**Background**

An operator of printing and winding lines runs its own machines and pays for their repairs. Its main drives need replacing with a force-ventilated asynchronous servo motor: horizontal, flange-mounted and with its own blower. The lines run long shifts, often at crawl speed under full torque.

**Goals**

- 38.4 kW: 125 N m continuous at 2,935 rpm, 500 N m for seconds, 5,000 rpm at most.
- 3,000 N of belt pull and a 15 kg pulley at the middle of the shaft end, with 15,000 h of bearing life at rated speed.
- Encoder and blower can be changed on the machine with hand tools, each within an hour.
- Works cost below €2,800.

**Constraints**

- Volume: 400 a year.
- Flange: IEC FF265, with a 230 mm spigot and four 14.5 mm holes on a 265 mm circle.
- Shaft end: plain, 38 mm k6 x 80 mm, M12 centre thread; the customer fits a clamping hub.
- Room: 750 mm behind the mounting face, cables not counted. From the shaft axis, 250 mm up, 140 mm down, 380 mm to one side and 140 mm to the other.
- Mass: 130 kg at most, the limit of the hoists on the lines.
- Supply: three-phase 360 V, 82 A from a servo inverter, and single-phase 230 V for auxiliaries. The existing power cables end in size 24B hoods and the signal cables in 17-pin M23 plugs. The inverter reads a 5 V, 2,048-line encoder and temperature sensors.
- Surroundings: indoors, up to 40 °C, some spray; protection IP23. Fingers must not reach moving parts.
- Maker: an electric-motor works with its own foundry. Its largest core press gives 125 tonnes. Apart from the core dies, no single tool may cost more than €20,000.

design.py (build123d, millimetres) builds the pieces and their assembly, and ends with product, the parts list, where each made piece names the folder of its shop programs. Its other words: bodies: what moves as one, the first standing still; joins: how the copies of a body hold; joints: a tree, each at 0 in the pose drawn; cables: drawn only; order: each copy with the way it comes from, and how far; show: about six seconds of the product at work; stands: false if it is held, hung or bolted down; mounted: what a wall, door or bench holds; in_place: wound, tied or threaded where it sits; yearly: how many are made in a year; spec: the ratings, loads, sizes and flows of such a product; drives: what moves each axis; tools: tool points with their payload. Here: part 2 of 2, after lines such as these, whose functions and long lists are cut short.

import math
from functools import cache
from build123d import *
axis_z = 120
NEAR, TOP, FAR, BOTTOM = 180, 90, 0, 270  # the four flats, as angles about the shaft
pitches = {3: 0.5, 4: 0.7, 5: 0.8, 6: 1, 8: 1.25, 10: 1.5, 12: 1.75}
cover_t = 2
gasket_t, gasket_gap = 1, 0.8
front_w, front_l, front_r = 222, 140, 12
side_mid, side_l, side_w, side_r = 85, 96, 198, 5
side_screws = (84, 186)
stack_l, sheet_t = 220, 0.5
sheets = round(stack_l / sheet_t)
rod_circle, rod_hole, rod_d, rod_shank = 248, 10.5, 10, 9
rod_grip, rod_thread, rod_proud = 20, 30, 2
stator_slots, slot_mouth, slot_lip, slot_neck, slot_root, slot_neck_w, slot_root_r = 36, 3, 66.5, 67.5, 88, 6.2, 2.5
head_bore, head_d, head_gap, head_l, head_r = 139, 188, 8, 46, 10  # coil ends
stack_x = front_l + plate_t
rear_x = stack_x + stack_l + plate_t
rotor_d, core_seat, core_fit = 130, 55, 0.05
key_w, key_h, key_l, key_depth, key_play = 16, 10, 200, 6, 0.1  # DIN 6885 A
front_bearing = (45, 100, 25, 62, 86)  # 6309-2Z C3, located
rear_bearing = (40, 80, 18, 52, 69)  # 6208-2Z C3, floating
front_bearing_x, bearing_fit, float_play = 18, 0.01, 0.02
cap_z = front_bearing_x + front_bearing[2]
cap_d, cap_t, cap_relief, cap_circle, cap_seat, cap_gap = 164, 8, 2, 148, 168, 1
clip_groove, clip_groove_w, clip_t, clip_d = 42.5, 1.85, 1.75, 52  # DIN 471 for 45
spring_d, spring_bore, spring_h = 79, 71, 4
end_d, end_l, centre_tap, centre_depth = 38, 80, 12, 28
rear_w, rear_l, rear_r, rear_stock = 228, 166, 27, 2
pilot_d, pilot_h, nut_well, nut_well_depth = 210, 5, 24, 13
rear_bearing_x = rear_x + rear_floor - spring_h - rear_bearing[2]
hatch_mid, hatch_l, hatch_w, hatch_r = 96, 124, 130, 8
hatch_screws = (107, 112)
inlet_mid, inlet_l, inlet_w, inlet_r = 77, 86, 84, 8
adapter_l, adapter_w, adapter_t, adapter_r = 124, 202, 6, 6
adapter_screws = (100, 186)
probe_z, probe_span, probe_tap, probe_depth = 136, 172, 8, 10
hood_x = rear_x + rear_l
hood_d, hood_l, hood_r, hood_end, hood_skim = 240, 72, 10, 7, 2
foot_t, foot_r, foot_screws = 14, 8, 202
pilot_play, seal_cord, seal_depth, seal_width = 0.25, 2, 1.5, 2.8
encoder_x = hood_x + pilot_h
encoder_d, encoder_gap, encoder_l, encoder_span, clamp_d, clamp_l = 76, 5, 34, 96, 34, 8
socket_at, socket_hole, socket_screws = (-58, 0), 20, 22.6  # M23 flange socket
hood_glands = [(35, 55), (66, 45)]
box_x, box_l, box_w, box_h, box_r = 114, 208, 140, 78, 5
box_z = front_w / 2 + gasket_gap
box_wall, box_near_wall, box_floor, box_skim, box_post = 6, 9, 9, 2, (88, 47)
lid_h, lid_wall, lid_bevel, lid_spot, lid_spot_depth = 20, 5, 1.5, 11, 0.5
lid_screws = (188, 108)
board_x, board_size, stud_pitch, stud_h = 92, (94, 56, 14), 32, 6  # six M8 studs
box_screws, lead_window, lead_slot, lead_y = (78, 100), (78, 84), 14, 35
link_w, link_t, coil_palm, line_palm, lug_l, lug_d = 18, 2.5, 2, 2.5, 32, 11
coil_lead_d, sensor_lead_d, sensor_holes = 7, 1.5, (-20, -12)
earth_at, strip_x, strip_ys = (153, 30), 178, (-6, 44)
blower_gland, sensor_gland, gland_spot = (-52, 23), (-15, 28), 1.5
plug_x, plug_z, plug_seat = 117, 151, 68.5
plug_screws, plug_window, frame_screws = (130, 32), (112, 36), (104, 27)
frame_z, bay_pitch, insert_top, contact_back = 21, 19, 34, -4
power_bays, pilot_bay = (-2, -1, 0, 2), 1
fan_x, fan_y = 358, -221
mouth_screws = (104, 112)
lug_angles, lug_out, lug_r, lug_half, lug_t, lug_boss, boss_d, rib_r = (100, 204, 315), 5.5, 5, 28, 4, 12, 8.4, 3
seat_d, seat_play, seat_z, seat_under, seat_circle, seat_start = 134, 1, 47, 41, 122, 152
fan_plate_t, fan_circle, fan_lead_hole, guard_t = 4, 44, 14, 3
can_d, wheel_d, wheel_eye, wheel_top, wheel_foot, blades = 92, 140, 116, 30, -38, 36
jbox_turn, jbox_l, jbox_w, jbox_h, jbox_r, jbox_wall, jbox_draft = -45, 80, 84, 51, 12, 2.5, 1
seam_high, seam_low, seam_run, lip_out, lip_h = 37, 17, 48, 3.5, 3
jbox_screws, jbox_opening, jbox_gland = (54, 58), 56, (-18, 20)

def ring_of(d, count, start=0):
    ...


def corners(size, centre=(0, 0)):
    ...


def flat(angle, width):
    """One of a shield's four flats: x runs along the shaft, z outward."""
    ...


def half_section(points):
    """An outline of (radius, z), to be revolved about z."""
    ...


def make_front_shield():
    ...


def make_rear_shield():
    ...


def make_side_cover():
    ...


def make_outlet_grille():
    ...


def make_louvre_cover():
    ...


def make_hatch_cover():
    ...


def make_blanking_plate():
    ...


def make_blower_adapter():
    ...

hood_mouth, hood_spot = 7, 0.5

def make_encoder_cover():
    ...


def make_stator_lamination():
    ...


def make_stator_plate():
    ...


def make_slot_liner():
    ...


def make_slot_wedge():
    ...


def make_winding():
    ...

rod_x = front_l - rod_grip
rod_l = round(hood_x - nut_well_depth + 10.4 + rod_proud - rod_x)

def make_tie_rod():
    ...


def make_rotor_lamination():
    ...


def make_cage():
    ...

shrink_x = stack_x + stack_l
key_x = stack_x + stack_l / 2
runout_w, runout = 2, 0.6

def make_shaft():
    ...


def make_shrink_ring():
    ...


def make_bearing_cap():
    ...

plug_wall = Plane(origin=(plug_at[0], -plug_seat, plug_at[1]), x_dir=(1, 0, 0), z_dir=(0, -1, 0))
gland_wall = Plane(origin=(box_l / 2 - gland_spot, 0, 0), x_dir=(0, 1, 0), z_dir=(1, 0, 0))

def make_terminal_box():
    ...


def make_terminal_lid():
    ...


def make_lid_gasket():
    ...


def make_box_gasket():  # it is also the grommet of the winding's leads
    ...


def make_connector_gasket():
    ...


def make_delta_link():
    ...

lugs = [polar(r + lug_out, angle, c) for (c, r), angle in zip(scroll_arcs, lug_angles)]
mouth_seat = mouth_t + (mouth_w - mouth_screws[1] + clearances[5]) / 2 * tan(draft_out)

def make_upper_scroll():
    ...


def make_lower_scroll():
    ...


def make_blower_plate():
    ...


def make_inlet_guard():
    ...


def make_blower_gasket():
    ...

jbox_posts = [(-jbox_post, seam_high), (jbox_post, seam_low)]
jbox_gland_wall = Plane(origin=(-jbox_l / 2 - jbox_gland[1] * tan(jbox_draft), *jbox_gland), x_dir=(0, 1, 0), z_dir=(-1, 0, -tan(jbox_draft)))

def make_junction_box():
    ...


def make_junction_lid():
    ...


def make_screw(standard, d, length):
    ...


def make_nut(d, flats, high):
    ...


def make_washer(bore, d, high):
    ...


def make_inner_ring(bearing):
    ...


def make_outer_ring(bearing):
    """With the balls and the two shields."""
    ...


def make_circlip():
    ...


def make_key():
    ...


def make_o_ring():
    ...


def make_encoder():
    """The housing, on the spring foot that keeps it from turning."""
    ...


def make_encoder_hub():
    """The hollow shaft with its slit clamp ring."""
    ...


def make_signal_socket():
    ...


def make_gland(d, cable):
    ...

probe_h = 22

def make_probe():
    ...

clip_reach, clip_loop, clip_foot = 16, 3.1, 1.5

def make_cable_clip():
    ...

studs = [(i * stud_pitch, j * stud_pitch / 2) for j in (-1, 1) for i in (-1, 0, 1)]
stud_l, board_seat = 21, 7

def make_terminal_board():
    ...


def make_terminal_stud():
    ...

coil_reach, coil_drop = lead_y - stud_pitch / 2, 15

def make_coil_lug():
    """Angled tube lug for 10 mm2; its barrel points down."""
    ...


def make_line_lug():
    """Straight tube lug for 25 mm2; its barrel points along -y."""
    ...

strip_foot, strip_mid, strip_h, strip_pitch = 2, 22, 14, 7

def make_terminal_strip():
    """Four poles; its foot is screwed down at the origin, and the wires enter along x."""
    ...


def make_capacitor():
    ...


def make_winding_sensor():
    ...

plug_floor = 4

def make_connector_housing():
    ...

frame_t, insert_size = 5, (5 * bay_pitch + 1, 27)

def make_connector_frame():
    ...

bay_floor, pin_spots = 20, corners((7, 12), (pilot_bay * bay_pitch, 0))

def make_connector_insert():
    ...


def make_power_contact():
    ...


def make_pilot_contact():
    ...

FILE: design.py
def make_lead_bush():
    bore, sleeve, top = 5, fan_lead_hole / 2 + 0.2, fan_plate_t + 1.5
    with BuildPart() as p:
        revolve(half_section([(bore, 0), (sleeve, 0), (sleeve, fan_plate_t), (sleeve + 2, fan_plate_t), (sleeve + 2, top), (bore, top)]), Axis.Z)
    return p.part


can_top, can_foot = 38, -8


def make_blower_stator():
    with BuildPart() as p:
        revolve(half_section([(5.05, can_foot + 5), (41.5, can_foot + 5), (41.5, can_top), (29, can_top + 2), (29, seat_z), (0, seat_z), (0, can_top), (5.05, can_top)]), Axis.Z)
        with Locations([(*at, seat_z) for at in ring_of(fan_circle, 4)]):
            Hole(2, 8)
    return p.part


def make_blower_rotor():
    with BuildPart() as p:
        revolve(half_section([(0, can_foot - 4), (22, can_foot - 4), (24, can_foot), (can_d / 2 - 6, can_foot + 1), (can_d / 2, can_foot + 8), (can_d / 2, can_top), (42, can_top),
                              (42, can_foot + 4.5), (5, can_foot + 4.5), (5, can_top - 0.2), (0, can_top - 0.2)]), Axis.Z)
    return p.part


def make_blower_wheel():
    """Forward-curved blades between a back plate and an end ring."""
    out, eye, hub = wheel_d / 2, wheel_eye / 2, can_d / 2 - 0.02
    with BuildPart() as p:
        revolve(half_section([(hub, wheel_top - 10), (hub + 1, wheel_top - 10), (hub + 1, wheel_top - 1), (out, wheel_top - 1), (out, wheel_top), (hub, wheel_top)]), Axis.Z)
        revolve(half_section([(eye, wheel_foot), (out, wheel_foot), (out, wheel_foot + 1), (eye, wheel_foot + 1)]), Axis.Z)
        with BuildSketch(mode=Mode.PRIVATE) as blade:
            with BuildLine():
                ThreePointArc((eye + 1, 0), (eye + 6, -1.5), (out - 1, 3))
                Line((out - 1, 3), (out - 1.5, 3.3))
                ThreePointArc((out - 1.5, 3.3), (eye + 6, -0.9), (eye + 1.3, 0.5))
                Line((eye + 1.3, 0.5), (eye + 1, 0))
            make_face()
        with BuildSketch(Plane.XY.offset(wheel_foot + 1)), PolarLocations(0, blades):
            add(blade.sketch)
        extrude(amount=wheel_top - wheel_foot - 2, dir=(0, 0, 1))
    return p.part


# ---------------------------------------------------------------- places

def axial(x):
    """On the shaft's axis, x behind the flange face."""
    return Location(Plane(origin=(x, 0, axis_z), x_dir=(0, 1, 0), z_dir=(1, 0, 0)))


def spots(place, points, z=0):
    return [place * Pos(x, y, z) for x, y in points]


flip = Rot(180, 0, 0)
sunk = Pos(0, 0, (gasket_gap - gasket_t) / 2)
on_front = {angle: axial(0) * Location(flat(angle, front_w)) * Pos(side_mid, 0) for angle in (NEAR, FAR, BOTTOM)}
on_rear = {angle: axial(rear_x) * Location(flat(angle, rear_w)) * Pos(inlet_mid, 0) for angle in (NEAR, FAR)}
on_hatch = Pos(rear_x + hatch_mid, 0, axis_z + rear_w / 2)
on_clip = spots(on_hatch, corners(hatch_screws), cover_t)[0]
on_probe = Pos(rear_x + probe_z, probe_span / 2, axis_z + rear_w / 2)
on_hood = axial(hood_x + hood_l)
on_box = Pos(box_x, 0, axis_z + box_z)
on_floor = Pos(0, 0, axis_z + box_z + box_floor)
on_board = on_floor * Pos(board_x, 0)
on_lid = on_box * Pos(0, 0, box_h + gasket_gap)
on_plug = on_box * Location(plug_wall) * Pos(0, 0, gasket_gap)
on_glands = spots(on_box * Location(gland_wall), (blower_gland, sensor_gland))
on_studs = spots(on_board, studs, board_size[2] + stud_h)
on_coil_lugs = [at * Rot(0, 0, 180 * (y < 0)) for at, (_, y) in zip(on_studs, studs)]
on_line_lugs = [at * Pos(0, 0, coil_palm + link_t) * Rot(0, 0, math.degrees(math.atan2(plug_x + k * bay_pitch - board_x - x, 41)))
                for at, (x, _), k in zip(on_studs, studs, power_bays[:3])]
on_washers = [at * Pos(0, 0, coil_palm + link_t + line_palm * (y < 0)) for at, (_, y) in zip(on_studs, studs)]
on_earth = on_floor * Pos(*earth_at)
on_strips = spots(on_floor, [(strip_x, y) for y in strip_ys])
sensor_x = stack_x - head_gap - head_l
on_sensors = [axial(sensor_x) * Rot(0, 0, angle) * Pos((head_d + head_bore) / 4, 0) * Rot(0, 0, 90) * flip for angle in (45, 28)]
on_fan = Pos(fan_x, fan_y, axis_z)
on_mouth = on_rear[NEAR] * Pos(0, 0, adapter_t)
on_jbox = on_fan * Pos(0, 0, seat_z + fan_plate_t) * Rot(0, 0, jbox_turn)
on_jbox_feet = spots(on_jbox, corners(jbox_screws), jbox_wall)
on_capacitor, on_fan_strip = on_jbox_feet[0] * Rot(0, 0, -90), on_jbox_feet[3] * Rot(0, 0, -90)
on_jbox_gland = on_jbox * Location(jbox_gland_wall)
slot_turns = [axial(stack_x) * Rot(0, 0, k * 360 / stator_slots) for k in range(stator_slots)]
rod_spots = ring_of(rod_circle, 4, 45)
washer_h, lock_washer_h = {8: 2, 10: 2}, {6: 0.7, 8: 0.8}

if __name__ == "__main__":
    stator_sheet, rotor_sheet, plate, liner, wedge, rod = make_stator_lamination(), make_rotor_lamination(), make_stator_plate(), make_slot_liner(), make_slot_wedge(), make_tie_rod()
    link, coil_lug, line_lug, strip, stud = make_delta_link(), make_coil_lug(), make_line_lug(), make_terminal_strip(), make_terminal_stud()
    contact, pin = make_power_contact(), make_pilot_contact()
    washer_8, washer_10, nut_8, nut_10 = make_washer(8.4, 18, washer_h[8]), make_washer(10.5, 20, washer_h[10]), make_nut(8, 13, 6.8), make_nut(10, 16, 8.4)
    assembly = Compound(children=[
        axial(0) * make_front_shield(),  # Front shield-1
        axial(rear_x) * make_rear_shield(),  # Rear shield-1
        *[at * plate for at in (axial(stack_x) * flip, axial(stack_x + stack_l))],  # Stator plate
        *[axial(stack_x + k * sheet_t) * stator_sheet for k in range(sheets)],  # Stator lamination
        *[at * liner for at in slot_turns],  # Slot liner
        *[at * wedge for at in slot_turns],  # Slot wedge
        axial(stack_x) * make_winding(),  # Winding-1
        on_sensors[0] * make_winding_sensor(),  # Winding sensor-1
        on_sensors[1] * make_winding_sensor(),  # Thermal switch-1
        *[at * rod for at in spots(axial(rod_x), rod_spots)],  # Tie rod
        *[at * washer_10 for at in spots(axial(hood_x - nut_well_depth), rod_spots)],  # Rod washer
        *[at * nut_10 for at in spots(axial(hood_x - nut_well_depth), rod_spots, washer_h[10])],  # Rod nut
        axial(0) * make_shaft(),  # Shaft-1
        axial(0) * Location(flat(TOP, core_seat - 2 * key_depth)) * Pos(key_x, 0) * make_key(),  # Core key-1
        *[axial(stack_x + k * sheet_t) * rotor_sheet for k in range(sheets)],  # Rotor lamination
        axial(stack_x) * make_cage(),  # Cage-1
        axial(shrink_x) * make_shrink_ring(),  # Shrink ring-1
        axial(front_bearing_x) * make_inner_ring(front_bearing),  # Front bearing inner ring-1
        axial(front_bearing_x) * make_outer_ring(front_bearing),  # Front bearing outer ring-1
        axial(front_bearing_x - clip_t) * make_circlip(),  # Circlip-1
        axial(cap_z) * make_bearing_cap(),  # Bearing cap-1
        *[at * make_screw("ISO4762", 6, 18) for at in spots(axial(cap_z + cap_t), ring_of(cap_circle, 4, 45))],  # Cap screw
        axial(rear_bearing_x) * make_inner_ring(rear_bearing),  # Rear bearing inner ring-1
        axial(rear_bearing_x) * make_outer_ring(rear_bearing),  # Rear bearing outer ring-1
        axial(rear_bearing_x + rear_bearing[2]) * make_washer(spring_bore, spring_d, spring_h),  # Preload spring-1
        on_front[NEAR] * make_side_cover(),  # Side cover-1
        on_front[FAR] * Rot(0, 0, 180) * make_louvre_cover(),  # Louvre cover-1
        on_front[BOTTOM] * make_outlet_grille(),  # Outlet grille-1
        *[at * make_screw("ISO7380", 5, 10) for place in on_front.values() for at in spots(place, corners(side_screws), cover_t)],  # Side screw
        on_hatch * make_hatch_cover(),  # Hatch cover-1
        on_clip * make_cable_clip(),  # Cable clip-1
        on_rear[FAR] * make_blanking_plate(),  # Blanking plate-1
        *[at * make_screw("ISO4762", 6, 12) for at in (on_clip * Pos(0, 0, clip_foot), *spots(on_hatch, corners(hatch_screws)[1:], cover_t), *spots(on_rear[FAR], corners(adapter_screws), cover_t))],  # Cover screw
        on_probe * make_probe(),  # Temperature probe-1
        axial(encoder_x) * make_encoder(),  # Encoder-1
        axial(encoder_x) * make_encoder_hub(),  # Encoder hub-1
        *[at * make_screw("ISO4762", 4, 6) for at in spots(axial(encoder_x), ring_of(encoder_span, 2, 90), 0.8)],  # Encoder screw
        axial(hood_x + seal_width / 2) * make_o_ring(),  # Cover O-ring-1
        axial(hood_x) * make_encoder_cover(),  # Encoder cover-1
        *[at * make_screw("ISO4762", 6, 25) for at in spots(axial(hood_x), corners((foot_screws, foot_screws)), foot_t - hood_spot)],  # Foot screw
        on_hood * Pos(*socket_at) * make_signal_socket(),  # Signal socket-1
        *[at * make_screw("ISO7045", 3, 10) for at in (*spots(on_hood, corners((socket_screws, socket_screws), socket_at), 2.5), *spots(on_plug, corners(frame_screws), frame_z + frame_t))],  # Socket screw
        *[at * make_gland(12, 6) for at in (*spots(on_hood, hood_glands), on_glands[1])],  # Small gland
        *[at * make_gland(16, 8) for at in (on_glands[0], on_jbox_gland)],  # Large gland
        Pos(board_x, 0, axis_z + front_w / 2) * sunk * make_box_gasket(),  # Box gasket-1
        on_box * make_terminal_box(),  # Terminal box-1
        *[at * make_washer(6.4, 11, lock_washer_h[6]) for at in spots(on_board, corners(box_screws))],  # Box lock washer
        *[at * make_screw("ISO4762", 6, 20) for at in spots(on_board, corners(box_screws), lock_washer_h[6])],  # Box screw
        on_board * make_terminal_board(),  # Terminal board-1
        *[at * stud for at in on_studs],  # Terminal stud
        *[at * make_screw("ISO4762", 6, 16) for at in (*spots(on_board, ring_of(stud_pitch, 2), board_seat), *spots(on_rear[NEAR], corners(adapter_screws), adapter_t))],  # Mounting screw
        *[at * coil_lug for at in on_coil_lugs],  # Coil lug
        *[at * Pos(0, stud_pitch / 2, coil_palm) * link for at in on_studs[:3]],  # Delta link
        *[at * line_lug for at in on_line_lugs],  # Line lug
        *[at * washer_8 for at in on_washers],  # Terminal washer
        *[at * Pos(0, 0, washer_h[8]) * nut_8 for at in on_washers],  # Terminal nut
        on_earth * line_lug,  # Earth lug-1
        on_earth * Pos(0, 0, line_palm) * make_washer(8.4, 15, lock_washer_h[8]),  # Earth lock washer-1
        on_earth * Pos(0, 0, line_palm + lock_washer_h[8]) * make_screw("ISO4762", 8, 12),  # Earth screw-1
        *[at * strip for at in (*on_strips, on_fan_strip)],  # Terminal strip
        *[at * Pos(0, 0, strip_foot) * make_screw("ISO4762", 4, 8) for at in on_strips],  # Strip screw
        on_plug * Pos(0, 0, -gasket_gap) * sunk * make_connector_gasket(),  # Connector gasket-1
        on_plug * make_connector_housing(),  # Connector housing-1
        *[at * make_screw("ISO4762", 4, 12) for at in spots(on_plug, corners(plug_screws), plug_floor)],  # Connector screw
        on_plug * make_connector_frame(),  # Connector frame-1
        on_plug * make_connector_insert(),  # Connector insert-1
        *[on_plug * Pos(k * bay_pitch, 0) * contact for k in power_bays],  # Power contact
        *[at * pin for at in spots(on_plug, pin_spots)],  # Pilot contact
        on_box * Pos(0, 0, box_h) * sunk * make_lid_gasket(),  # Lid gasket-1
        on_lid * make_terminal_lid(),  # Terminal lid-1
        *[at * make_screw("ISO7045", 5, 30) for at in spots(on_lid, corners(lid_screws), lid_h - lid_spot_depth)],  # Lid screw
        on_rear[NEAR] * make_blower_adapter(),  # Blower adapter-1
        on_mouth * sunk * make_blower_gasket(),  # Blower gasket-1
        on_fan * make_upper_scroll(),  # Upper scroll-1
        on_fan * make_lower_scroll(),  # Lower scroll-1
        *[at * make_screw("ISO4762", 4, 14) for at in spots(on_fan, lugs, lug_t)],  # Seam screw
        *[at * make_screw("ISO4762", 5, 12) for at in spots(on_mouth, corners(mouth_screws), gasket_gap + mouth_seat)],  # Blower screw
        on_fan * Pos(0, 0, seat_z) * make_blower_plate(),  # Blower plate-1
        on_fan * Pos(0, 0, -seat_z - guard_t) * make_inlet_guard(),  # Inlet guard-1
        *[at * make_screw("ISO7380", 4, 10) for at in spots(on_fan, ring_of(seat_circle, 3, seat_start) + ring_of(fan_circle, 4), seat_z + fan_plate_t)],  # Plate screw
        *[at * flip * make_screw("ISO7380", 4, 8) for at in spots(on_fan, ring_of(seat_circle, 3, seat_start), -seat_z - guard_t)],  # Guard screw
        on_fan * Pos(0, 0, seat_z) * make_lead_bush(),  # Lead bush-1
        on_fan * make_blower_stator(),  # Blower stator-1
        on_fan * make_blower_rotor(),  # Blower rotor-1
        on_fan * make_blower_wheel(),  # Blower wheel-1
        on_jbox * make_junction_box(),  # Junction box-1
        *[at * make_screw("ISO4762", 4, 8) for at in on_jbox_feet[1:3]],  # Junction screw
        *[at * Pos(0, 0, strip_foot) * make_screw("ISO4762", 4, 10) for at in (on_fan_strip, on_capacitor)],  # Long junction screw
        on_jbox_gland * Pos(0, 0, -jbox_wall - 0.04) * flip * make_nut(16, 19, 4),  # Gland nut-1
        on_capacitor * make_capacitor(),  # Capacitor-1
        on_jbox * make_junction_lid(),  # Junction lid-1
        *[on_jbox * Pos(x, 0, z + lip_h) * make_screw("TAPPING", 3.5, 13) for x, z in jbox_posts],  # Junction lid screw
    ])


# ---------------------------------------------------------------- wiring

def lead(place, at, way):
    """A point of a cable and its direction there, given in a piece's own coordinates."""
    start = (place * Pos(*at)).position
    return ["frame", [round(v, 2) for v in start], [round(v, 3) for v in (place * Pos(*at) * Pos(*way)).position - start]]


def cable(d, colour, *through):
    return {"d": d, "finish": f"{colour} rubber", "through": list(through)}


def strip_pole(place, pole, side, way):
    return lead(place, (6.5 * side, -strip_mid + (pole - 1.5) * strip_pitch, strip_h / 2), (way, 0, 0))


def pole_x(pole):
    """Where a pole of the blower's strip lies along the junction box."""
    return jbox_screws[0] / 2 - strip_mid + (pole - 1.5) * strip_pitch


def coil_lead(x, y, lug):
    """From the front coil end up through the shield's window into an angled lug."""
    top = lead(lug, (0, coil_reach, -coil_drop), (0, 0, 1))
    if x > sensor_x:
        return cable(coil_lead_d, "white", lead(on_axis, (x, y, math.sqrt((head_d / 2) ** 2 - y * y)), (0, 0, 1)), top)
    if x > sensor_x - 21:
        return cable(coil_lead_d, "white", lead(on_axis, (sensor_x + 3, y, 82), (-0.5, 0, 1)), lead(on_axis, (x, y, 107), (0, 0, 1)), top)
    return cable(coil_lead_d, "white", lead(on_axis, (sensor_x, y, 72), (-1, 0, 0)), lead(on_axis, (x, y, 107), (0, 0, 1)), top)


on_axis = Pos(0, 0, axis_z)
large_top, small_top = 27, 23
power_leads = [cable(9, colour, lead(lug, (0, -lug_l, lug_d / 2), (0, -1, 0)), lead(on_plug, (k * bay_pitch, 0, contact_back), (0, 0, 1)))
               for lug, k, colour in zip((*on_line_lugs, on_earth), power_bays, ("brown", "black", "grey", "green"))]
coil_leads = [coil_lead(board_x + x, math.copysign(lead_y, y), lug) for (x, y), lug in zip(studs, on_coil_lugs)]
core_colours = ("brown", "blue", "green")
pilot_leads = [cable(2, colour, lead(on_plug, (x, y, 0), (0, 0, -1)), lead(on_axis, (plug_x + x + 2, -45, plug_z + y - 8), (0.1, 1, -0.6)), strip_pole(on_strips[0], pole, -1, 1))
               for pole, ((x, y), colour) in enumerate(zip(pin_spots, core_colours))]
blower_cores = [cable(2, colour, strip_pole(on_strips[0], pole, 1, 1), lead(on_glands[0], (0, 2 * pole - 2, -13), (0, 0, 1)), lead(on_glands[0], (0, 2 * pole - 2, -8), (0, 0, 1)))
                for pole, colour in enumerate(core_colours)]
blower_cable = cable(8, "black", lead(on_glands[0], (0, 0, -8), (0, 0, 1)), lead(on_glands[0], (0, 0, large_top), (0, 0, 1)), lead(on_axis, (288, -80, 134), (0.35, -1, -0.15)),
                     lead(on_axis, (276, -134, 108), (-0.2, -0.7, -0.7)), lead(on_axis, (279, -165, 78), (0.35, -0.8, -0.5)),
                     lead(on_jbox_gland, (0, 0, large_top), (0, 0, -1)), lead(on_jbox_gland, (0, 0, -8), (0, 0, -1)))
# Poles of the blower's strip: 0 auxiliary winding and capacitor, 1 live with main winding and capacitor, 2 neutral, 3 earth
junction_cores = [cable(2, colour, lead(on_jbox_gland, (2 * pole - 4, 0, -8), (0, 0, -1)), lead(on_jbox, (pole_x(pole) - 11, -11 + pole, 15), (1, 0, -0.2)), strip_pole(on_fan_strip, pole, -1, 1))
                  for pole, colour in enumerate(core_colours, 1)]
motor_cores = [cable(2, colour, lead(on_jbox, (2 * pole - 3, 2, -fan_plate_t), (0, 0, 1)), lead(on_jbox, (0.6 * pole_x(pole), -9, 11), (0.1 * pole_x(pole) / 4, -1, 0)), strip_pole(on_fan_strip, pole, -1, 1))
               for pole, colour in enumerate(("brown", "black", "blue", "green"))]
capacitor_leads = [cable(2, "black", lead(on_jbox, (pole_x(pole), 17.5, 26), (0, -1, 0)), strip_pole(on_fan_strip, pole, -1, 1)) for pole in (0, 1)]


def sensor_lead(pole):
    """Poles 0 and 1 of the second strip take the temperature sensor, 2 and 3 the thermal switch."""
    side, x, y = pole % 2 - 0.5, board_x + sensor_holes[pole // 2], 45 + 2 * pole
    into = strip_pole(on_strips[1], pole, -1, 1)
    return cable(sensor_lead_d, "red", lead(on_sensors[pole // 2], (6 * side, 0, 4), (0, 0, 1)), lead(on_axis, (x + 1.6 * side, lead_y, 102), (0, 0, 1)), lead(on_axis, (x + 1.6 * side, lead_y, 120), (0, 0, 1)),
                 lead(on_axis, (x + 12, y + 2, 133), (1, 0.4, 0)), lead(on_axis, (152, y + 4, 133), (1, 0, 0)), lead(on_axis, (strip_x - 14, into[1][1] + 8, 129), (0, -1, 0)), into)


sensor_leads = [sensor_lead(pole) for pole in range(4)]
sensor_cores = [cable(sensor_lead_d, "red", strip_pole(on_strips[1], pole, 1, 1), lead(on_axis, (192 + 2 * pole, 1, 133), (0, -1, 0.3)), lead(on_glands[1], (*at, -8), (0, 0, 1)))
                for pole, at in enumerate(corners((1.6, 1.6)))]
on_hood_glands = spots(on_hood, hood_glands)
sensor_cable = cable(6, "black", lead(on_glands[1], (0, 0, -8), (0, 0, 1)), lead(on_glands[1], (0, 0, small_top), (0, 0, 1)), lead(on_axis, (325, -12, 143), (1, 0.1, 0)),
                     lead(on_clip, (-7, -clip_reach, clip_loop + clip_foot), (1, 0, 0)), lead(on_clip, (7, -clip_reach, clip_loop + clip_foot), (1, 0, 0)), lead(on_axis, (620, 38, 121), (1, 0, -0.05)),
                     lead(on_axis, (694, 36, 88), (0, 0, -1)), lead(on_hood_glands[0], (0, 0, small_top), (0, 0, -1)), lead(on_hood_glands[0], (0, 0, -8), (0, 0, -1)))
probe_cable = cable(3, "black", lead(on_probe, (0, 0, probe_h), (0, 0, 1)), lead(on_probe, (11, -5, probe_h + 10), (1, -0.4, 0)), lead(on_axis, (562, 68, 118), (1, -0.1, -0.3)), lead(on_axis, (622, 66, 103), (1, 0, -0.2)),
                    lead(on_axis, (668, 66, 72), (0, 0, -1)), lead(on_hood_glands[1], (0, 0, small_top), (0, 0, -1)), lead(on_hood_glands[1], (0, 0, -8), (0, 0, -1)))
hood_cores = [cable(2.5, "red", lead(gland, (0, 0, -8), (0, 0, -1)), lead(on_hood, (0, 62 + 4 * k, -26), (-1, 0, 0)), lead(on_hood, (-54, 30 + 4 * k, -28), (-0.3, -1, 0)), lead(on_hood, (socket_at[0] + 3 * k, 4, -10), (0, 0, 1)))
              for k, gland in enumerate(on_hood_glands)]
encoder_cable = cable(5, "grey", lead(axial(encoder_x), (encoder_d / 2 + 6, 0, encoder_gap + encoder_l / 2), (1, 0, 0)), lead(on_hood, (74, -30, -45), (0, -1, 0)), lead(on_hood, (10, -74, -44), (-1, 0, 0)), lead(on_hood, (-58, -32, -40), (0, 1, 0)),
                      lead(on_hood, (socket_at[0], -3, -10), (0, 0, 1)))


# ---------------------------------------------------------------- the product

def copies(name, first, last=None):
    """Name-1 to Name-first, or Name-first to Name-last."""
    return [f"{name}-{k}" for k in (range(first, last + 1) if last else range(1, first + 1))]


def put(names, way=None, travel=40):
    return {"put": names if isinstance(names, list) else [names], **({"from": list(way), "travel": travel} if way else {})}


def made(name, material, finish, **more):
    return {name: {"folder": name.lower().replace(" ", "_"), "material": material, "finish": finish, **more}}


def bought(what, material, finish, grams, **more):
    return {"bought": what, "material": material, "finish": finish, "grams": grams, **more}


def thread(d, start, end, male=False, pitch=None):
    return {"male": male, "d": d, "pitch": pitch or pitches[d], "from": list(start), "to": list(end)}


FRONT, REAR, ABOVE, BELOW, NEAR_SIDE, FAR_SIDE = (-1, 0, 0), (1, 0, 0), (0, 0, 1), (0, 0, -1), (0, -1, 0), (0, 1, 0)
gland_way = [round(v, 4) for v in (on_jbox_gland * Pos(0, 0, 1)).position - on_jbox_gland.position]
paint, alloy, sheet, core_sheet = "#202023 paint", "aluminium A356", "steel DC01", "electrical steel M400-50A"
stator_sheets, rotor_sheets = copies("Stator lamination", sheets), copies("Rotor lamination", sheets)
liners, wedges = copies("Slot liner", stator_slots), copies("Slot wedge", stator_slots)
stator_stack = ["Stator plate-1", *stator_sheets, "Stator plate-2"]
bearing_6309, bearing_6208 = "deep-groove ball bearing 6309-2Z C3, 45 x 100 x 25", "deep-groove ball bearing 6208-2Z C3, 40 x 80 x 18"
encoder_unit = "hollow-shaft incremental encoder 5 V TTL 2048 lines, 76 x 20, with spring foot and clamp ring"
fan_unit = "external-rotor blower motor 230 V 180 W 2200 rpm, with two ball bearings and thermal cut-out"
insert_unit = "modular power insert size 24B, 4 contacts 100 A 1000 V with axial termination and 4 contacts 16 A"
board_unit = "motor terminal board 6 x M8, 690 V 100 A"

product = {
    "name": "Asynchronous servo motor 112 with side blower",
    "yearly": 400,
    "pieces": {
        **made("Front shield", alloy, paint, inside="aluminium"), **made("Rear shield", alloy, paint), **made("Encoder cover", alloy, paint),
        **made("Terminal box", alloy, paint), **made("Terminal lid", alloy, paint), **made("Upper scroll", alloy, paint), **made("Lower scroll", alloy, paint),
        # The core sheet comes with its insulating coat on both faces; only the welded stator's outside is painted
        **made("Stator lamination", core_sheet, paint), **made("Rotor lamination", core_sheet, "steel"),
        **made("Stator plate", "mild steel S235", paint), **made("Slot liner", "aramid paper", "white plastic"), **made("Slot wedge", "glass-epoxy laminate G11", "#c9b27c plastic"),
        **made("Tie rod", "bolt steel 23MnB4", "zinc steel", threads=[thread(rod_d, (0, 0, z), (0, 0, z + rod_thread), True) for z in (0, rod_l - rod_thread)]),
        **made("Shaft", "steel C45", "steel"), **made("Cage", alloy, "aluminium"), **made("Shrink ring", "alloy steel 42CrMo4", "steel"), **made("Bearing cap", "mild steel S235", "zinc steel"),
        **made("Side cover", sheet, paint), **made("Louvre cover", sheet, paint), **made("Outlet grille", sheet, paint), **made("Hatch cover", sheet, paint), **made("Blanking plate", sheet, paint),
        **made("Blower adapter", "mild steel S235", paint), **made("Blower plate", "mild steel S235", paint), **made("Inlet guard", sheet, paint), **made("Delta link", "brass C260", "brass"),
        **made("Box gasket", "rubber NBR", "black rubber"), **made("Lid gasket", "rubber NBR", "black rubber"),
        **made("Connector gasket", "rubber NBR", "black rubber"), **made("Blower gasket", "rubber NBR", "black rubber"),
        **made("Junction box", "PA6-GF30 V0", "#202023 plastic"), **made("Junction lid", "PA6-GF30 V0", "#202023 plastic"),
        "Winding": bought("enamelled copper wire 1.25 mm, class F, 12 turns of 5 wires a slot, wound as a three-phase four-pole stator winding 360 V 82 A 38.4 kW", "copper", "copper", 10500),
        "Winding sensor": bought("silicon temperature sensor KTY83-110", "silicone", "white plastic", 2),
        "Thermal switch": bought("thermal cut-out 150 C, normally closed, 250 V 2.5 A", "silicone", "white plastic", 2),
        "Front bearing inner ring": bought(bearing_6309, "bearing steel 100Cr6", "steel", 260), "Front bearing outer ring": bought(bearing_6309, "bearing steel 100Cr6", "steel", 590),
        "Rear bearing inner ring": bought(bearing_6208, "bearing steel 100Cr6", "steel", 115), "Rear bearing outer ring": bought(bearing_6208, "bearing steel 100Cr6", "steel", 260),
        "Preload spring": bought("wave spring washer for an 80 bore, 400 N at 4 mm, 6.5 mm free", "spring steel", "blackened steel", 8),
        "Circlip": bought("circlip DIN 471 45 x 1.75", "spring steel", "blackened steel", 8, flexible=True),
        "Core key": bought("parallel key DIN 6885 A 16 x 10 x 200", "steel C45", "steel", 246),
        "Encoder": bought(encoder_unit, "aluminium 6061-T6", "aluminium", 260), "Encoder hub": bought(encoder_unit, "stainless steel 304", "steel", 90),
        "Cover O-ring": {"bought": "ORING 210x2"},
        "Signal socket": bought("M23 flange socket, 17 pins, keyed", "brass C360", "nickel", 55),
        "Temperature probe": bought("screw-in temperature probe PT1000 M8", "stainless steel 304", "black plastic", 14, threads=[thread(probe_tap, (0, 0, 0), (0, 0, -8), True)]),
        "Lead bush": bought("push-in cable grommet for a 14 hole, bore 10", "TPE", "black rubber", 1),
        "Cable clip": bought("P-clip for 6 mm cable", "PA6", "black plastic", 1),
        "Small gland": bought("cable gland M12 x 1.5 with strain relief, 2.5 to 6.5 mm", "PA6", "black plastic", 4, threads=[thread(12, (0, 0, 0), (0, 0, -8), True, 1.5)]),
        "Large gland": bought("cable gland M16 x 1.5 with strain relief, 5 to 10 mm", "PA6", "black plastic", 7, threads=[thread(16, (0, 0, 0), (0, 0, -8), True, 1.5)]),
        "Gland nut": bought("gland lock nut M16 x 1.5", "brass C360", "nickel", 4, threads=[thread(16, (0, 0, 0), (0, 0, 4), False, 1.5)]),
        "Terminal board": bought(board_unit, "bakelite", "#1f6f78 plastic", 120),
        "Terminal stud": bought(board_unit, "brass C360", "nickel", 13, threads=[thread(8, (0, 0, 0), (0, 0, stud_l), True)]),
        "Coil lug": bought("angled tube cable lug 10 mm2 M8", "copper", "tin", 8), "Line lug": bought("tube cable lug 25 mm2 M8", "copper", "tin", 14),
        "Earth lug": bought("tube cable lug 25 mm2 M8", "copper", "tin", 14), "Earth lock washer": bought("serrated lock washer DIN 6798 A 8.4", "spring steel", "zinc steel", 1),
        "Terminal strip": bought("terminal strip, 4 poles, 2.5 mm2, 400 V 16 A", "PA6", "white plastic", 12),
        "Capacitor": bought("motor run capacitor 4 uF 450 V", "PP", "black plastic", 24),
        "Connector housing": bought("bulkhead connector housing size 24B with screw locking", "aluminium A380", paint, 200, inside="aluminium",
                                    threads=[thread(3, (*at, frame_z), (*at, frame_z - 10)) for at in corners(frame_screws)]),
        "Connector frame": bought(insert_unit, "zinc", "#dcdcd4 paint", 58), "Connector insert": bought(insert_unit, "PC V0", "#e6e2cc plastic", 55),
        "Power contact": bought(insert_unit, "brass C360", "brass", 28), "Pilot contact": bought(insert_unit, "brass C360", "brass", 1),
        "Blower stator": bought(fan_unit, "steel DC01", "aluminium", 1250, threads=[thread(4, (*at, seat_z), (*at, seat_z - 8)) for at in ring_of(fan_circle, 4)]),
        "Blower rotor": bought(fan_unit, "steel DC01", "zinc steel", 560),
        "Blower wheel": bought("forward-curved blower wheel 140 x 68", "galvanised steel DX51D", "zinc steel", 250),
        "Rod washer": {"bought": "ISO7089 M10"}, "Rod nut": {"bought": "ISO4032 M10"}, "Terminal nut": {"bought": "ISO4032 M8"},
        "Terminal washer": bought("conical spring washer DIN 6796 8, pressed flat", "spring steel", "zinc steel", 3),
        "Box lock washer": bought("serrated lock washer DIN 6798 A 6.4", "spring steel", "zinc steel", 0.4),
        "Cap screw": {"bought": "ISO4762 M6x18"}, "Encoder screw": {"bought": "ISO4762 M4x6"}, "Box screw": {"bought": "ISO4762 M6x20"}, "Earth screw": {"bought": "ISO4762 M8x12"},
        "Strip screw": {"bought": "ISO4762 M4x8"}, "Junction screw": {"bought": "ISO4762 M4x8"}, "Long junction screw": {"bought": "ISO4762 M4x10"},
        "Connector screw": {"bought": "ISO4762 M4x12"}, "Socket screw": {"bought": "ISO7045 M3x10"},
        **{name: {"bought": size, "finish": "blackened steel"} for name, size in (
            ("Side screw", "ISO7380 M5x10"), ("Cover screw", "ISO4762 M6x12"), ("Foot screw", "ISO4762 M6x25"), ("Mounting screw", "ISO4762 M6x16"), ("Lid screw", "ISO7045 M5x30"),
            ("Seam screw", "ISO4762 M4x14"), ("Blower screw", "ISO4762 M5x12"), ("Plate screw", "ISO7380 M4x10"), ("Guard screw", "ISO7380 M4x8"), ("Junction lid screw", "TAPPING 3.5x13"))},
    },
    "bodies": {"frame": ["Front shield-1"],
               "rotor": ["Shaft-1", "Core key-1", *rotor_sheets, "Cage-1", "Shrink ring-1", "Front bearing inner ring-1", "Rear bearing inner ring-1", "Circlip-1", "Encoder hub-1"],
               "blower wheel": ["Blower rotor-1", "Blower wheel-1"]},
    "joins": [
        # The stator is pressed on a mandrel that centres the plates' registers on its bore, and welded by four flush seams along its bevels, which also earth every sheet
        # The class F impregnating resin bonds the winding, its insulation and its sensors
        # The rod nuts take 35 N m; screws in metal that have no lock washer are set with threadlocker, which is not listed
        *[[a, b, "weld"] for a, b in zip(stator_stack, stator_stack[1:])],
        *[[name, "Winding-1", "glue"] for name in (*liners, *wedges, "Winding sensor-1", "Thermal switch-1")],
        *[[name, stator_sheets[0], "glue"] for name in liners],
        # The cage is cast through the loose sheets and holds them; core, ring and inner rings are shrunk on warm
        *[["Cage-1", name, "overmould"] for name in rotor_sheets],
        *[[name, "Shaft-1", "press"] for name in (*rotor_sheets[math.ceil(runout_w / sheet_t):], "Shrink ring-1", "Front bearing inner ring-1", "Rear bearing inner ring-1")],
        ["Encoder hub-1", "Shaft-1", "clamp"], ["Blower wheel-1", "Blower rotor-1", "press"], ["Lead bush-1", "Blower plate-1", "press"]],
    "joints": [{"name": "shaft", "type": "hinge", "on": "frame", "moves": "rotor", "at": [0, 0, axis_z], "axis": [1, 0, 0]},
               {"name": "blower", "type": "hinge", "on": "frame", "moves": "blower wheel", "at": [fan_x, fan_y, axis_z], "axis": [0, 0, 1]}],
    # The cage carries the induced current in place of magnets; the speed is the rated one in delta, and 5000 rpm is the limit
    "drives": [{"joint": "shaft", "by": ["Winding-1", "Cage-1"], "rated": 125, "peak": 500, "speed": 2935 * 6},
               {"joint": "blower", "by": ["Blower stator-1", "Blower rotor-1"], "rated": 0.45, "peak": 0.7, "speed": 2200 * 6}],
    "tools": [{"on": "Shaft-1", "at": [-end_l / 2, 0, axis_z], "payload_kg": 15}],  # a belt pulley or half a coupling
    # Supplies, all from the cabinet through the two sockets:
    #   3 x 360 V, 82 A (330 A peak for seconds), servo inverter behind 100 A fuses: power contacts 1 to 3, 25 mm2 leads, studs U1 V1 W1, delta links, 10 mm2 coil leads, winding
    #   Earth: power contact 4, 25 mm2 lead, earth screw in the terminal box, and on to the frame by the four box screws with their serrated washers; registers and screw seats are bare metal
    #   230 V, 0.8 A, 2 A fuse and contactor in the cabinet: pilot contacts L, N and PE, terminal strip 1, blower cable, terminal strip 3 with the capacitor, blower motor
    #   5 V, 0.15 A, the inverter's encoder input: signal socket, encoder cable, encoder
    #   The inverter's temperature inputs: signal socket, sensor cable, terminal strip 2, winding sensor and thermal switch; probe cable, probe
    #   The stop button works on the inverter's safe torque off input; the motor has no brake
    "cables": [*power_leads, *coil_leads, *pilot_leads, *blower_cores, blower_cable, *junction_cores, *motor_cores, *capacitor_leads,
               *sensor_leads, *sensor_cores, sensor_cable, probe_cable, *hood_cores, encoder_cable],
    "order": [
        {"group": "stator", "steps": [
            put(stator_stack[0]), *[put(name, REAR, 5) for name in stator_stack[1:]], put(liners, REAR, 250),
            {"put": ["Winding-1"], "in_place": "wound"}, put(wedges, REAR, 300), put(["Winding sensor-1", "Thermal switch-1"], FRONT, 10)]},
        {"group": "rotor core", "steps": [put(rotor_sheets[0]), *[put(name, REAR, 5) for name in rotor_sheets[1:]], put("Cage-1", REAR, 270)]},
        {"group": "rotor", "steps": [
            put("Shaft-1"), put("Core key-1", ABOVE, 15), put("@rotor core", REAR, 480), put("Shrink ring-1", REAR, 240), put("Bearing cap-1", FRONT, 140),
            put(["Front bearing inner ring-1", "Front bearing outer ring-1"], FRONT, 130), put("Circlip-1", FRONT, 100),
            put(["Rear bearing inner ring-1", "Rear bearing outer ring-1"], REAR, 90)]},
        {"group": "blower", "steps": [
            put("Upper scroll-1"), put("Blower plate-1", ABOVE), put(copies("Plate screw", 3), ABOVE), put("Lead bush-1", ABOVE), put(["Blower stator-1", "Blower rotor-1"], BELOW, 70),
            put(copies("Plate screw", 4, 7), ABOVE), put("Blower wheel-1", BELOW, 60), put("Lower scroll-1", BELOW, 70), put(copies("Seam screw", 3), ABOVE, 60),
            put("Inlet guard-1", BELOW), put(copies("Guard screw", 3), BELOW), put("Blower gasket-1", FAR_SIDE), put("Blower adapter-1", FAR_SIDE), put(copies("Blower screw", 4), NEAR_SIDE, 20)]},
        {"group": "junction box", "steps": [put("Junction box-1"), put("Large gland-2", gland_way, 15), put("Gland nut-1", [-v for v in gland_way], 10)]},
        put("Front shield-1"), put("@rotor", REAR, 230), put(copies("Cap screw", 4), REAR), put("@stator", REAR, 520), put(copies("Tie rod", 4), REAR, 280),
        put("Preload spring-1", REAR, 80), put("Rear shield-1", REAR, 230), put(copies("Rod washer", 4), REAR), put(copies("Rod nut", 4), REAR),
        put(["Encoder-1", "Encoder hub-1"], REAR, 60), put(copies("Encoder screw", 2), REAR, 60), put("Cover O-ring-1", REAR, 70), put("Encoder cover-1", REAR, 70), put(copies("Foot screw", 4), REAR),
        put(["Signal socket-1", *copies("Small gland", 2)], REAR), put(copies("Socket screw", 4), REAR),
        put("Box gasket-1", ABOVE), put("Terminal box-1", ABOVE), put(copies("Box lock washer", 4), ABOVE, 80), put(copies("Box screw", 4), ABOVE, 100), put(["Small gland-3", "Large gland-1"], REAR),
        put(["Terminal board-1", *copies("Terminal stud", 6)], ABOVE, 80), put(copies("Mounting screw", 2), ABOVE, 80), put(copies("Coil lug", 6), ABOVE, 80), put(copies("Delta link", 3), ABOVE, 60),
        put(copies("Terminal strip", 2), ABOVE, 80), put(copies("Strip screw", 2), ABOVE, 80),
        put([*copies("Line lug", 3), "Earth lug-1"], ABOVE, 80), put([*copies("Terminal washer", 6), "Earth lock washer-1"], ABOVE, 80),
        put([*copies("Terminal nut", 6), "Earth screw-1"], ABOVE, 80),
        # The insert slides onto the ends of the four short leads; its axial screws are tightened from the mating side
        put("Connector gasket-1", NEAR_SIDE), put("Connector housing-1", NEAR_SIDE), put(copies("Connector screw", 4), NEAR_SIDE),
        put(["Connector frame-1", "Connector insert-1", *copies("Power contact", 4), *copies("Pilot contact", 4)], NEAR_SIDE), put(copies("Socket screw", 5, 8), NEAR_SIDE),
        put("Lid gasket-1", ABOVE), put("Terminal lid-1", ABOVE), put(copies("Lid screw", 4), ABOVE),
        put("Side cover-1", NEAR_SIDE), put(copies("Side screw", 4), NEAR_SIDE), put(["Louvre cover-1", "Blanking plate-1"], FAR_SIDE), put([*copies("Side screw", 5, 8), *copies("Cover screw", 5, 8)], FAR_SIDE),
        put("Outlet grille-1", BELOW), put(copies("Side screw", 9, 12), BELOW),
        put(["Hatch cover-1", "Temperature probe-1"], ABOVE), put("Cable clip-1", ABOVE), put(copies("Cover screw", 4), ABOVE),
        put("@blower", NEAR_SIDE), put(copies("Mounting screw", 3, 6), NEAR_SIDE),
        put("@junction box", ABOVE), put(["Capacitor-1", "Terminal strip-3"], ABOVE), put([*copies("Junction screw", 2), *copies("Long junction screw", 2)], ABOVE),
        put("Junction lid-1", ABOVE), put(copies("Junction lid screw", 2), ABOVE, 50)],
    "show": [{"move": {"blower": 720}, "seconds": 1}, {"move": {"shaft": 1080, "blower": 2520}, "seconds": 2.5, "steady": True},
             {"move": {"shaft": 900, "blower": 3240}, "seconds": 1}, {"move": {"shaft": 0, "blower": 4320}, "seconds": 1.5}],
    "stands": False,
    "mounted": ["Front shield-1"],
    "spec": {"grams": 115000, "volts": 360, "watts": 38400, "ip": 23, "mates": [["Front shield-1", "PCD 265"]],
             "loads": [{"on": "Shaft-1", "newtons": 3000, "way": [0, 0, -1], "at": [-end_l / 2, 0, axis_z]}, {"joint": "shaft", "newton_metres": 500}]},
}
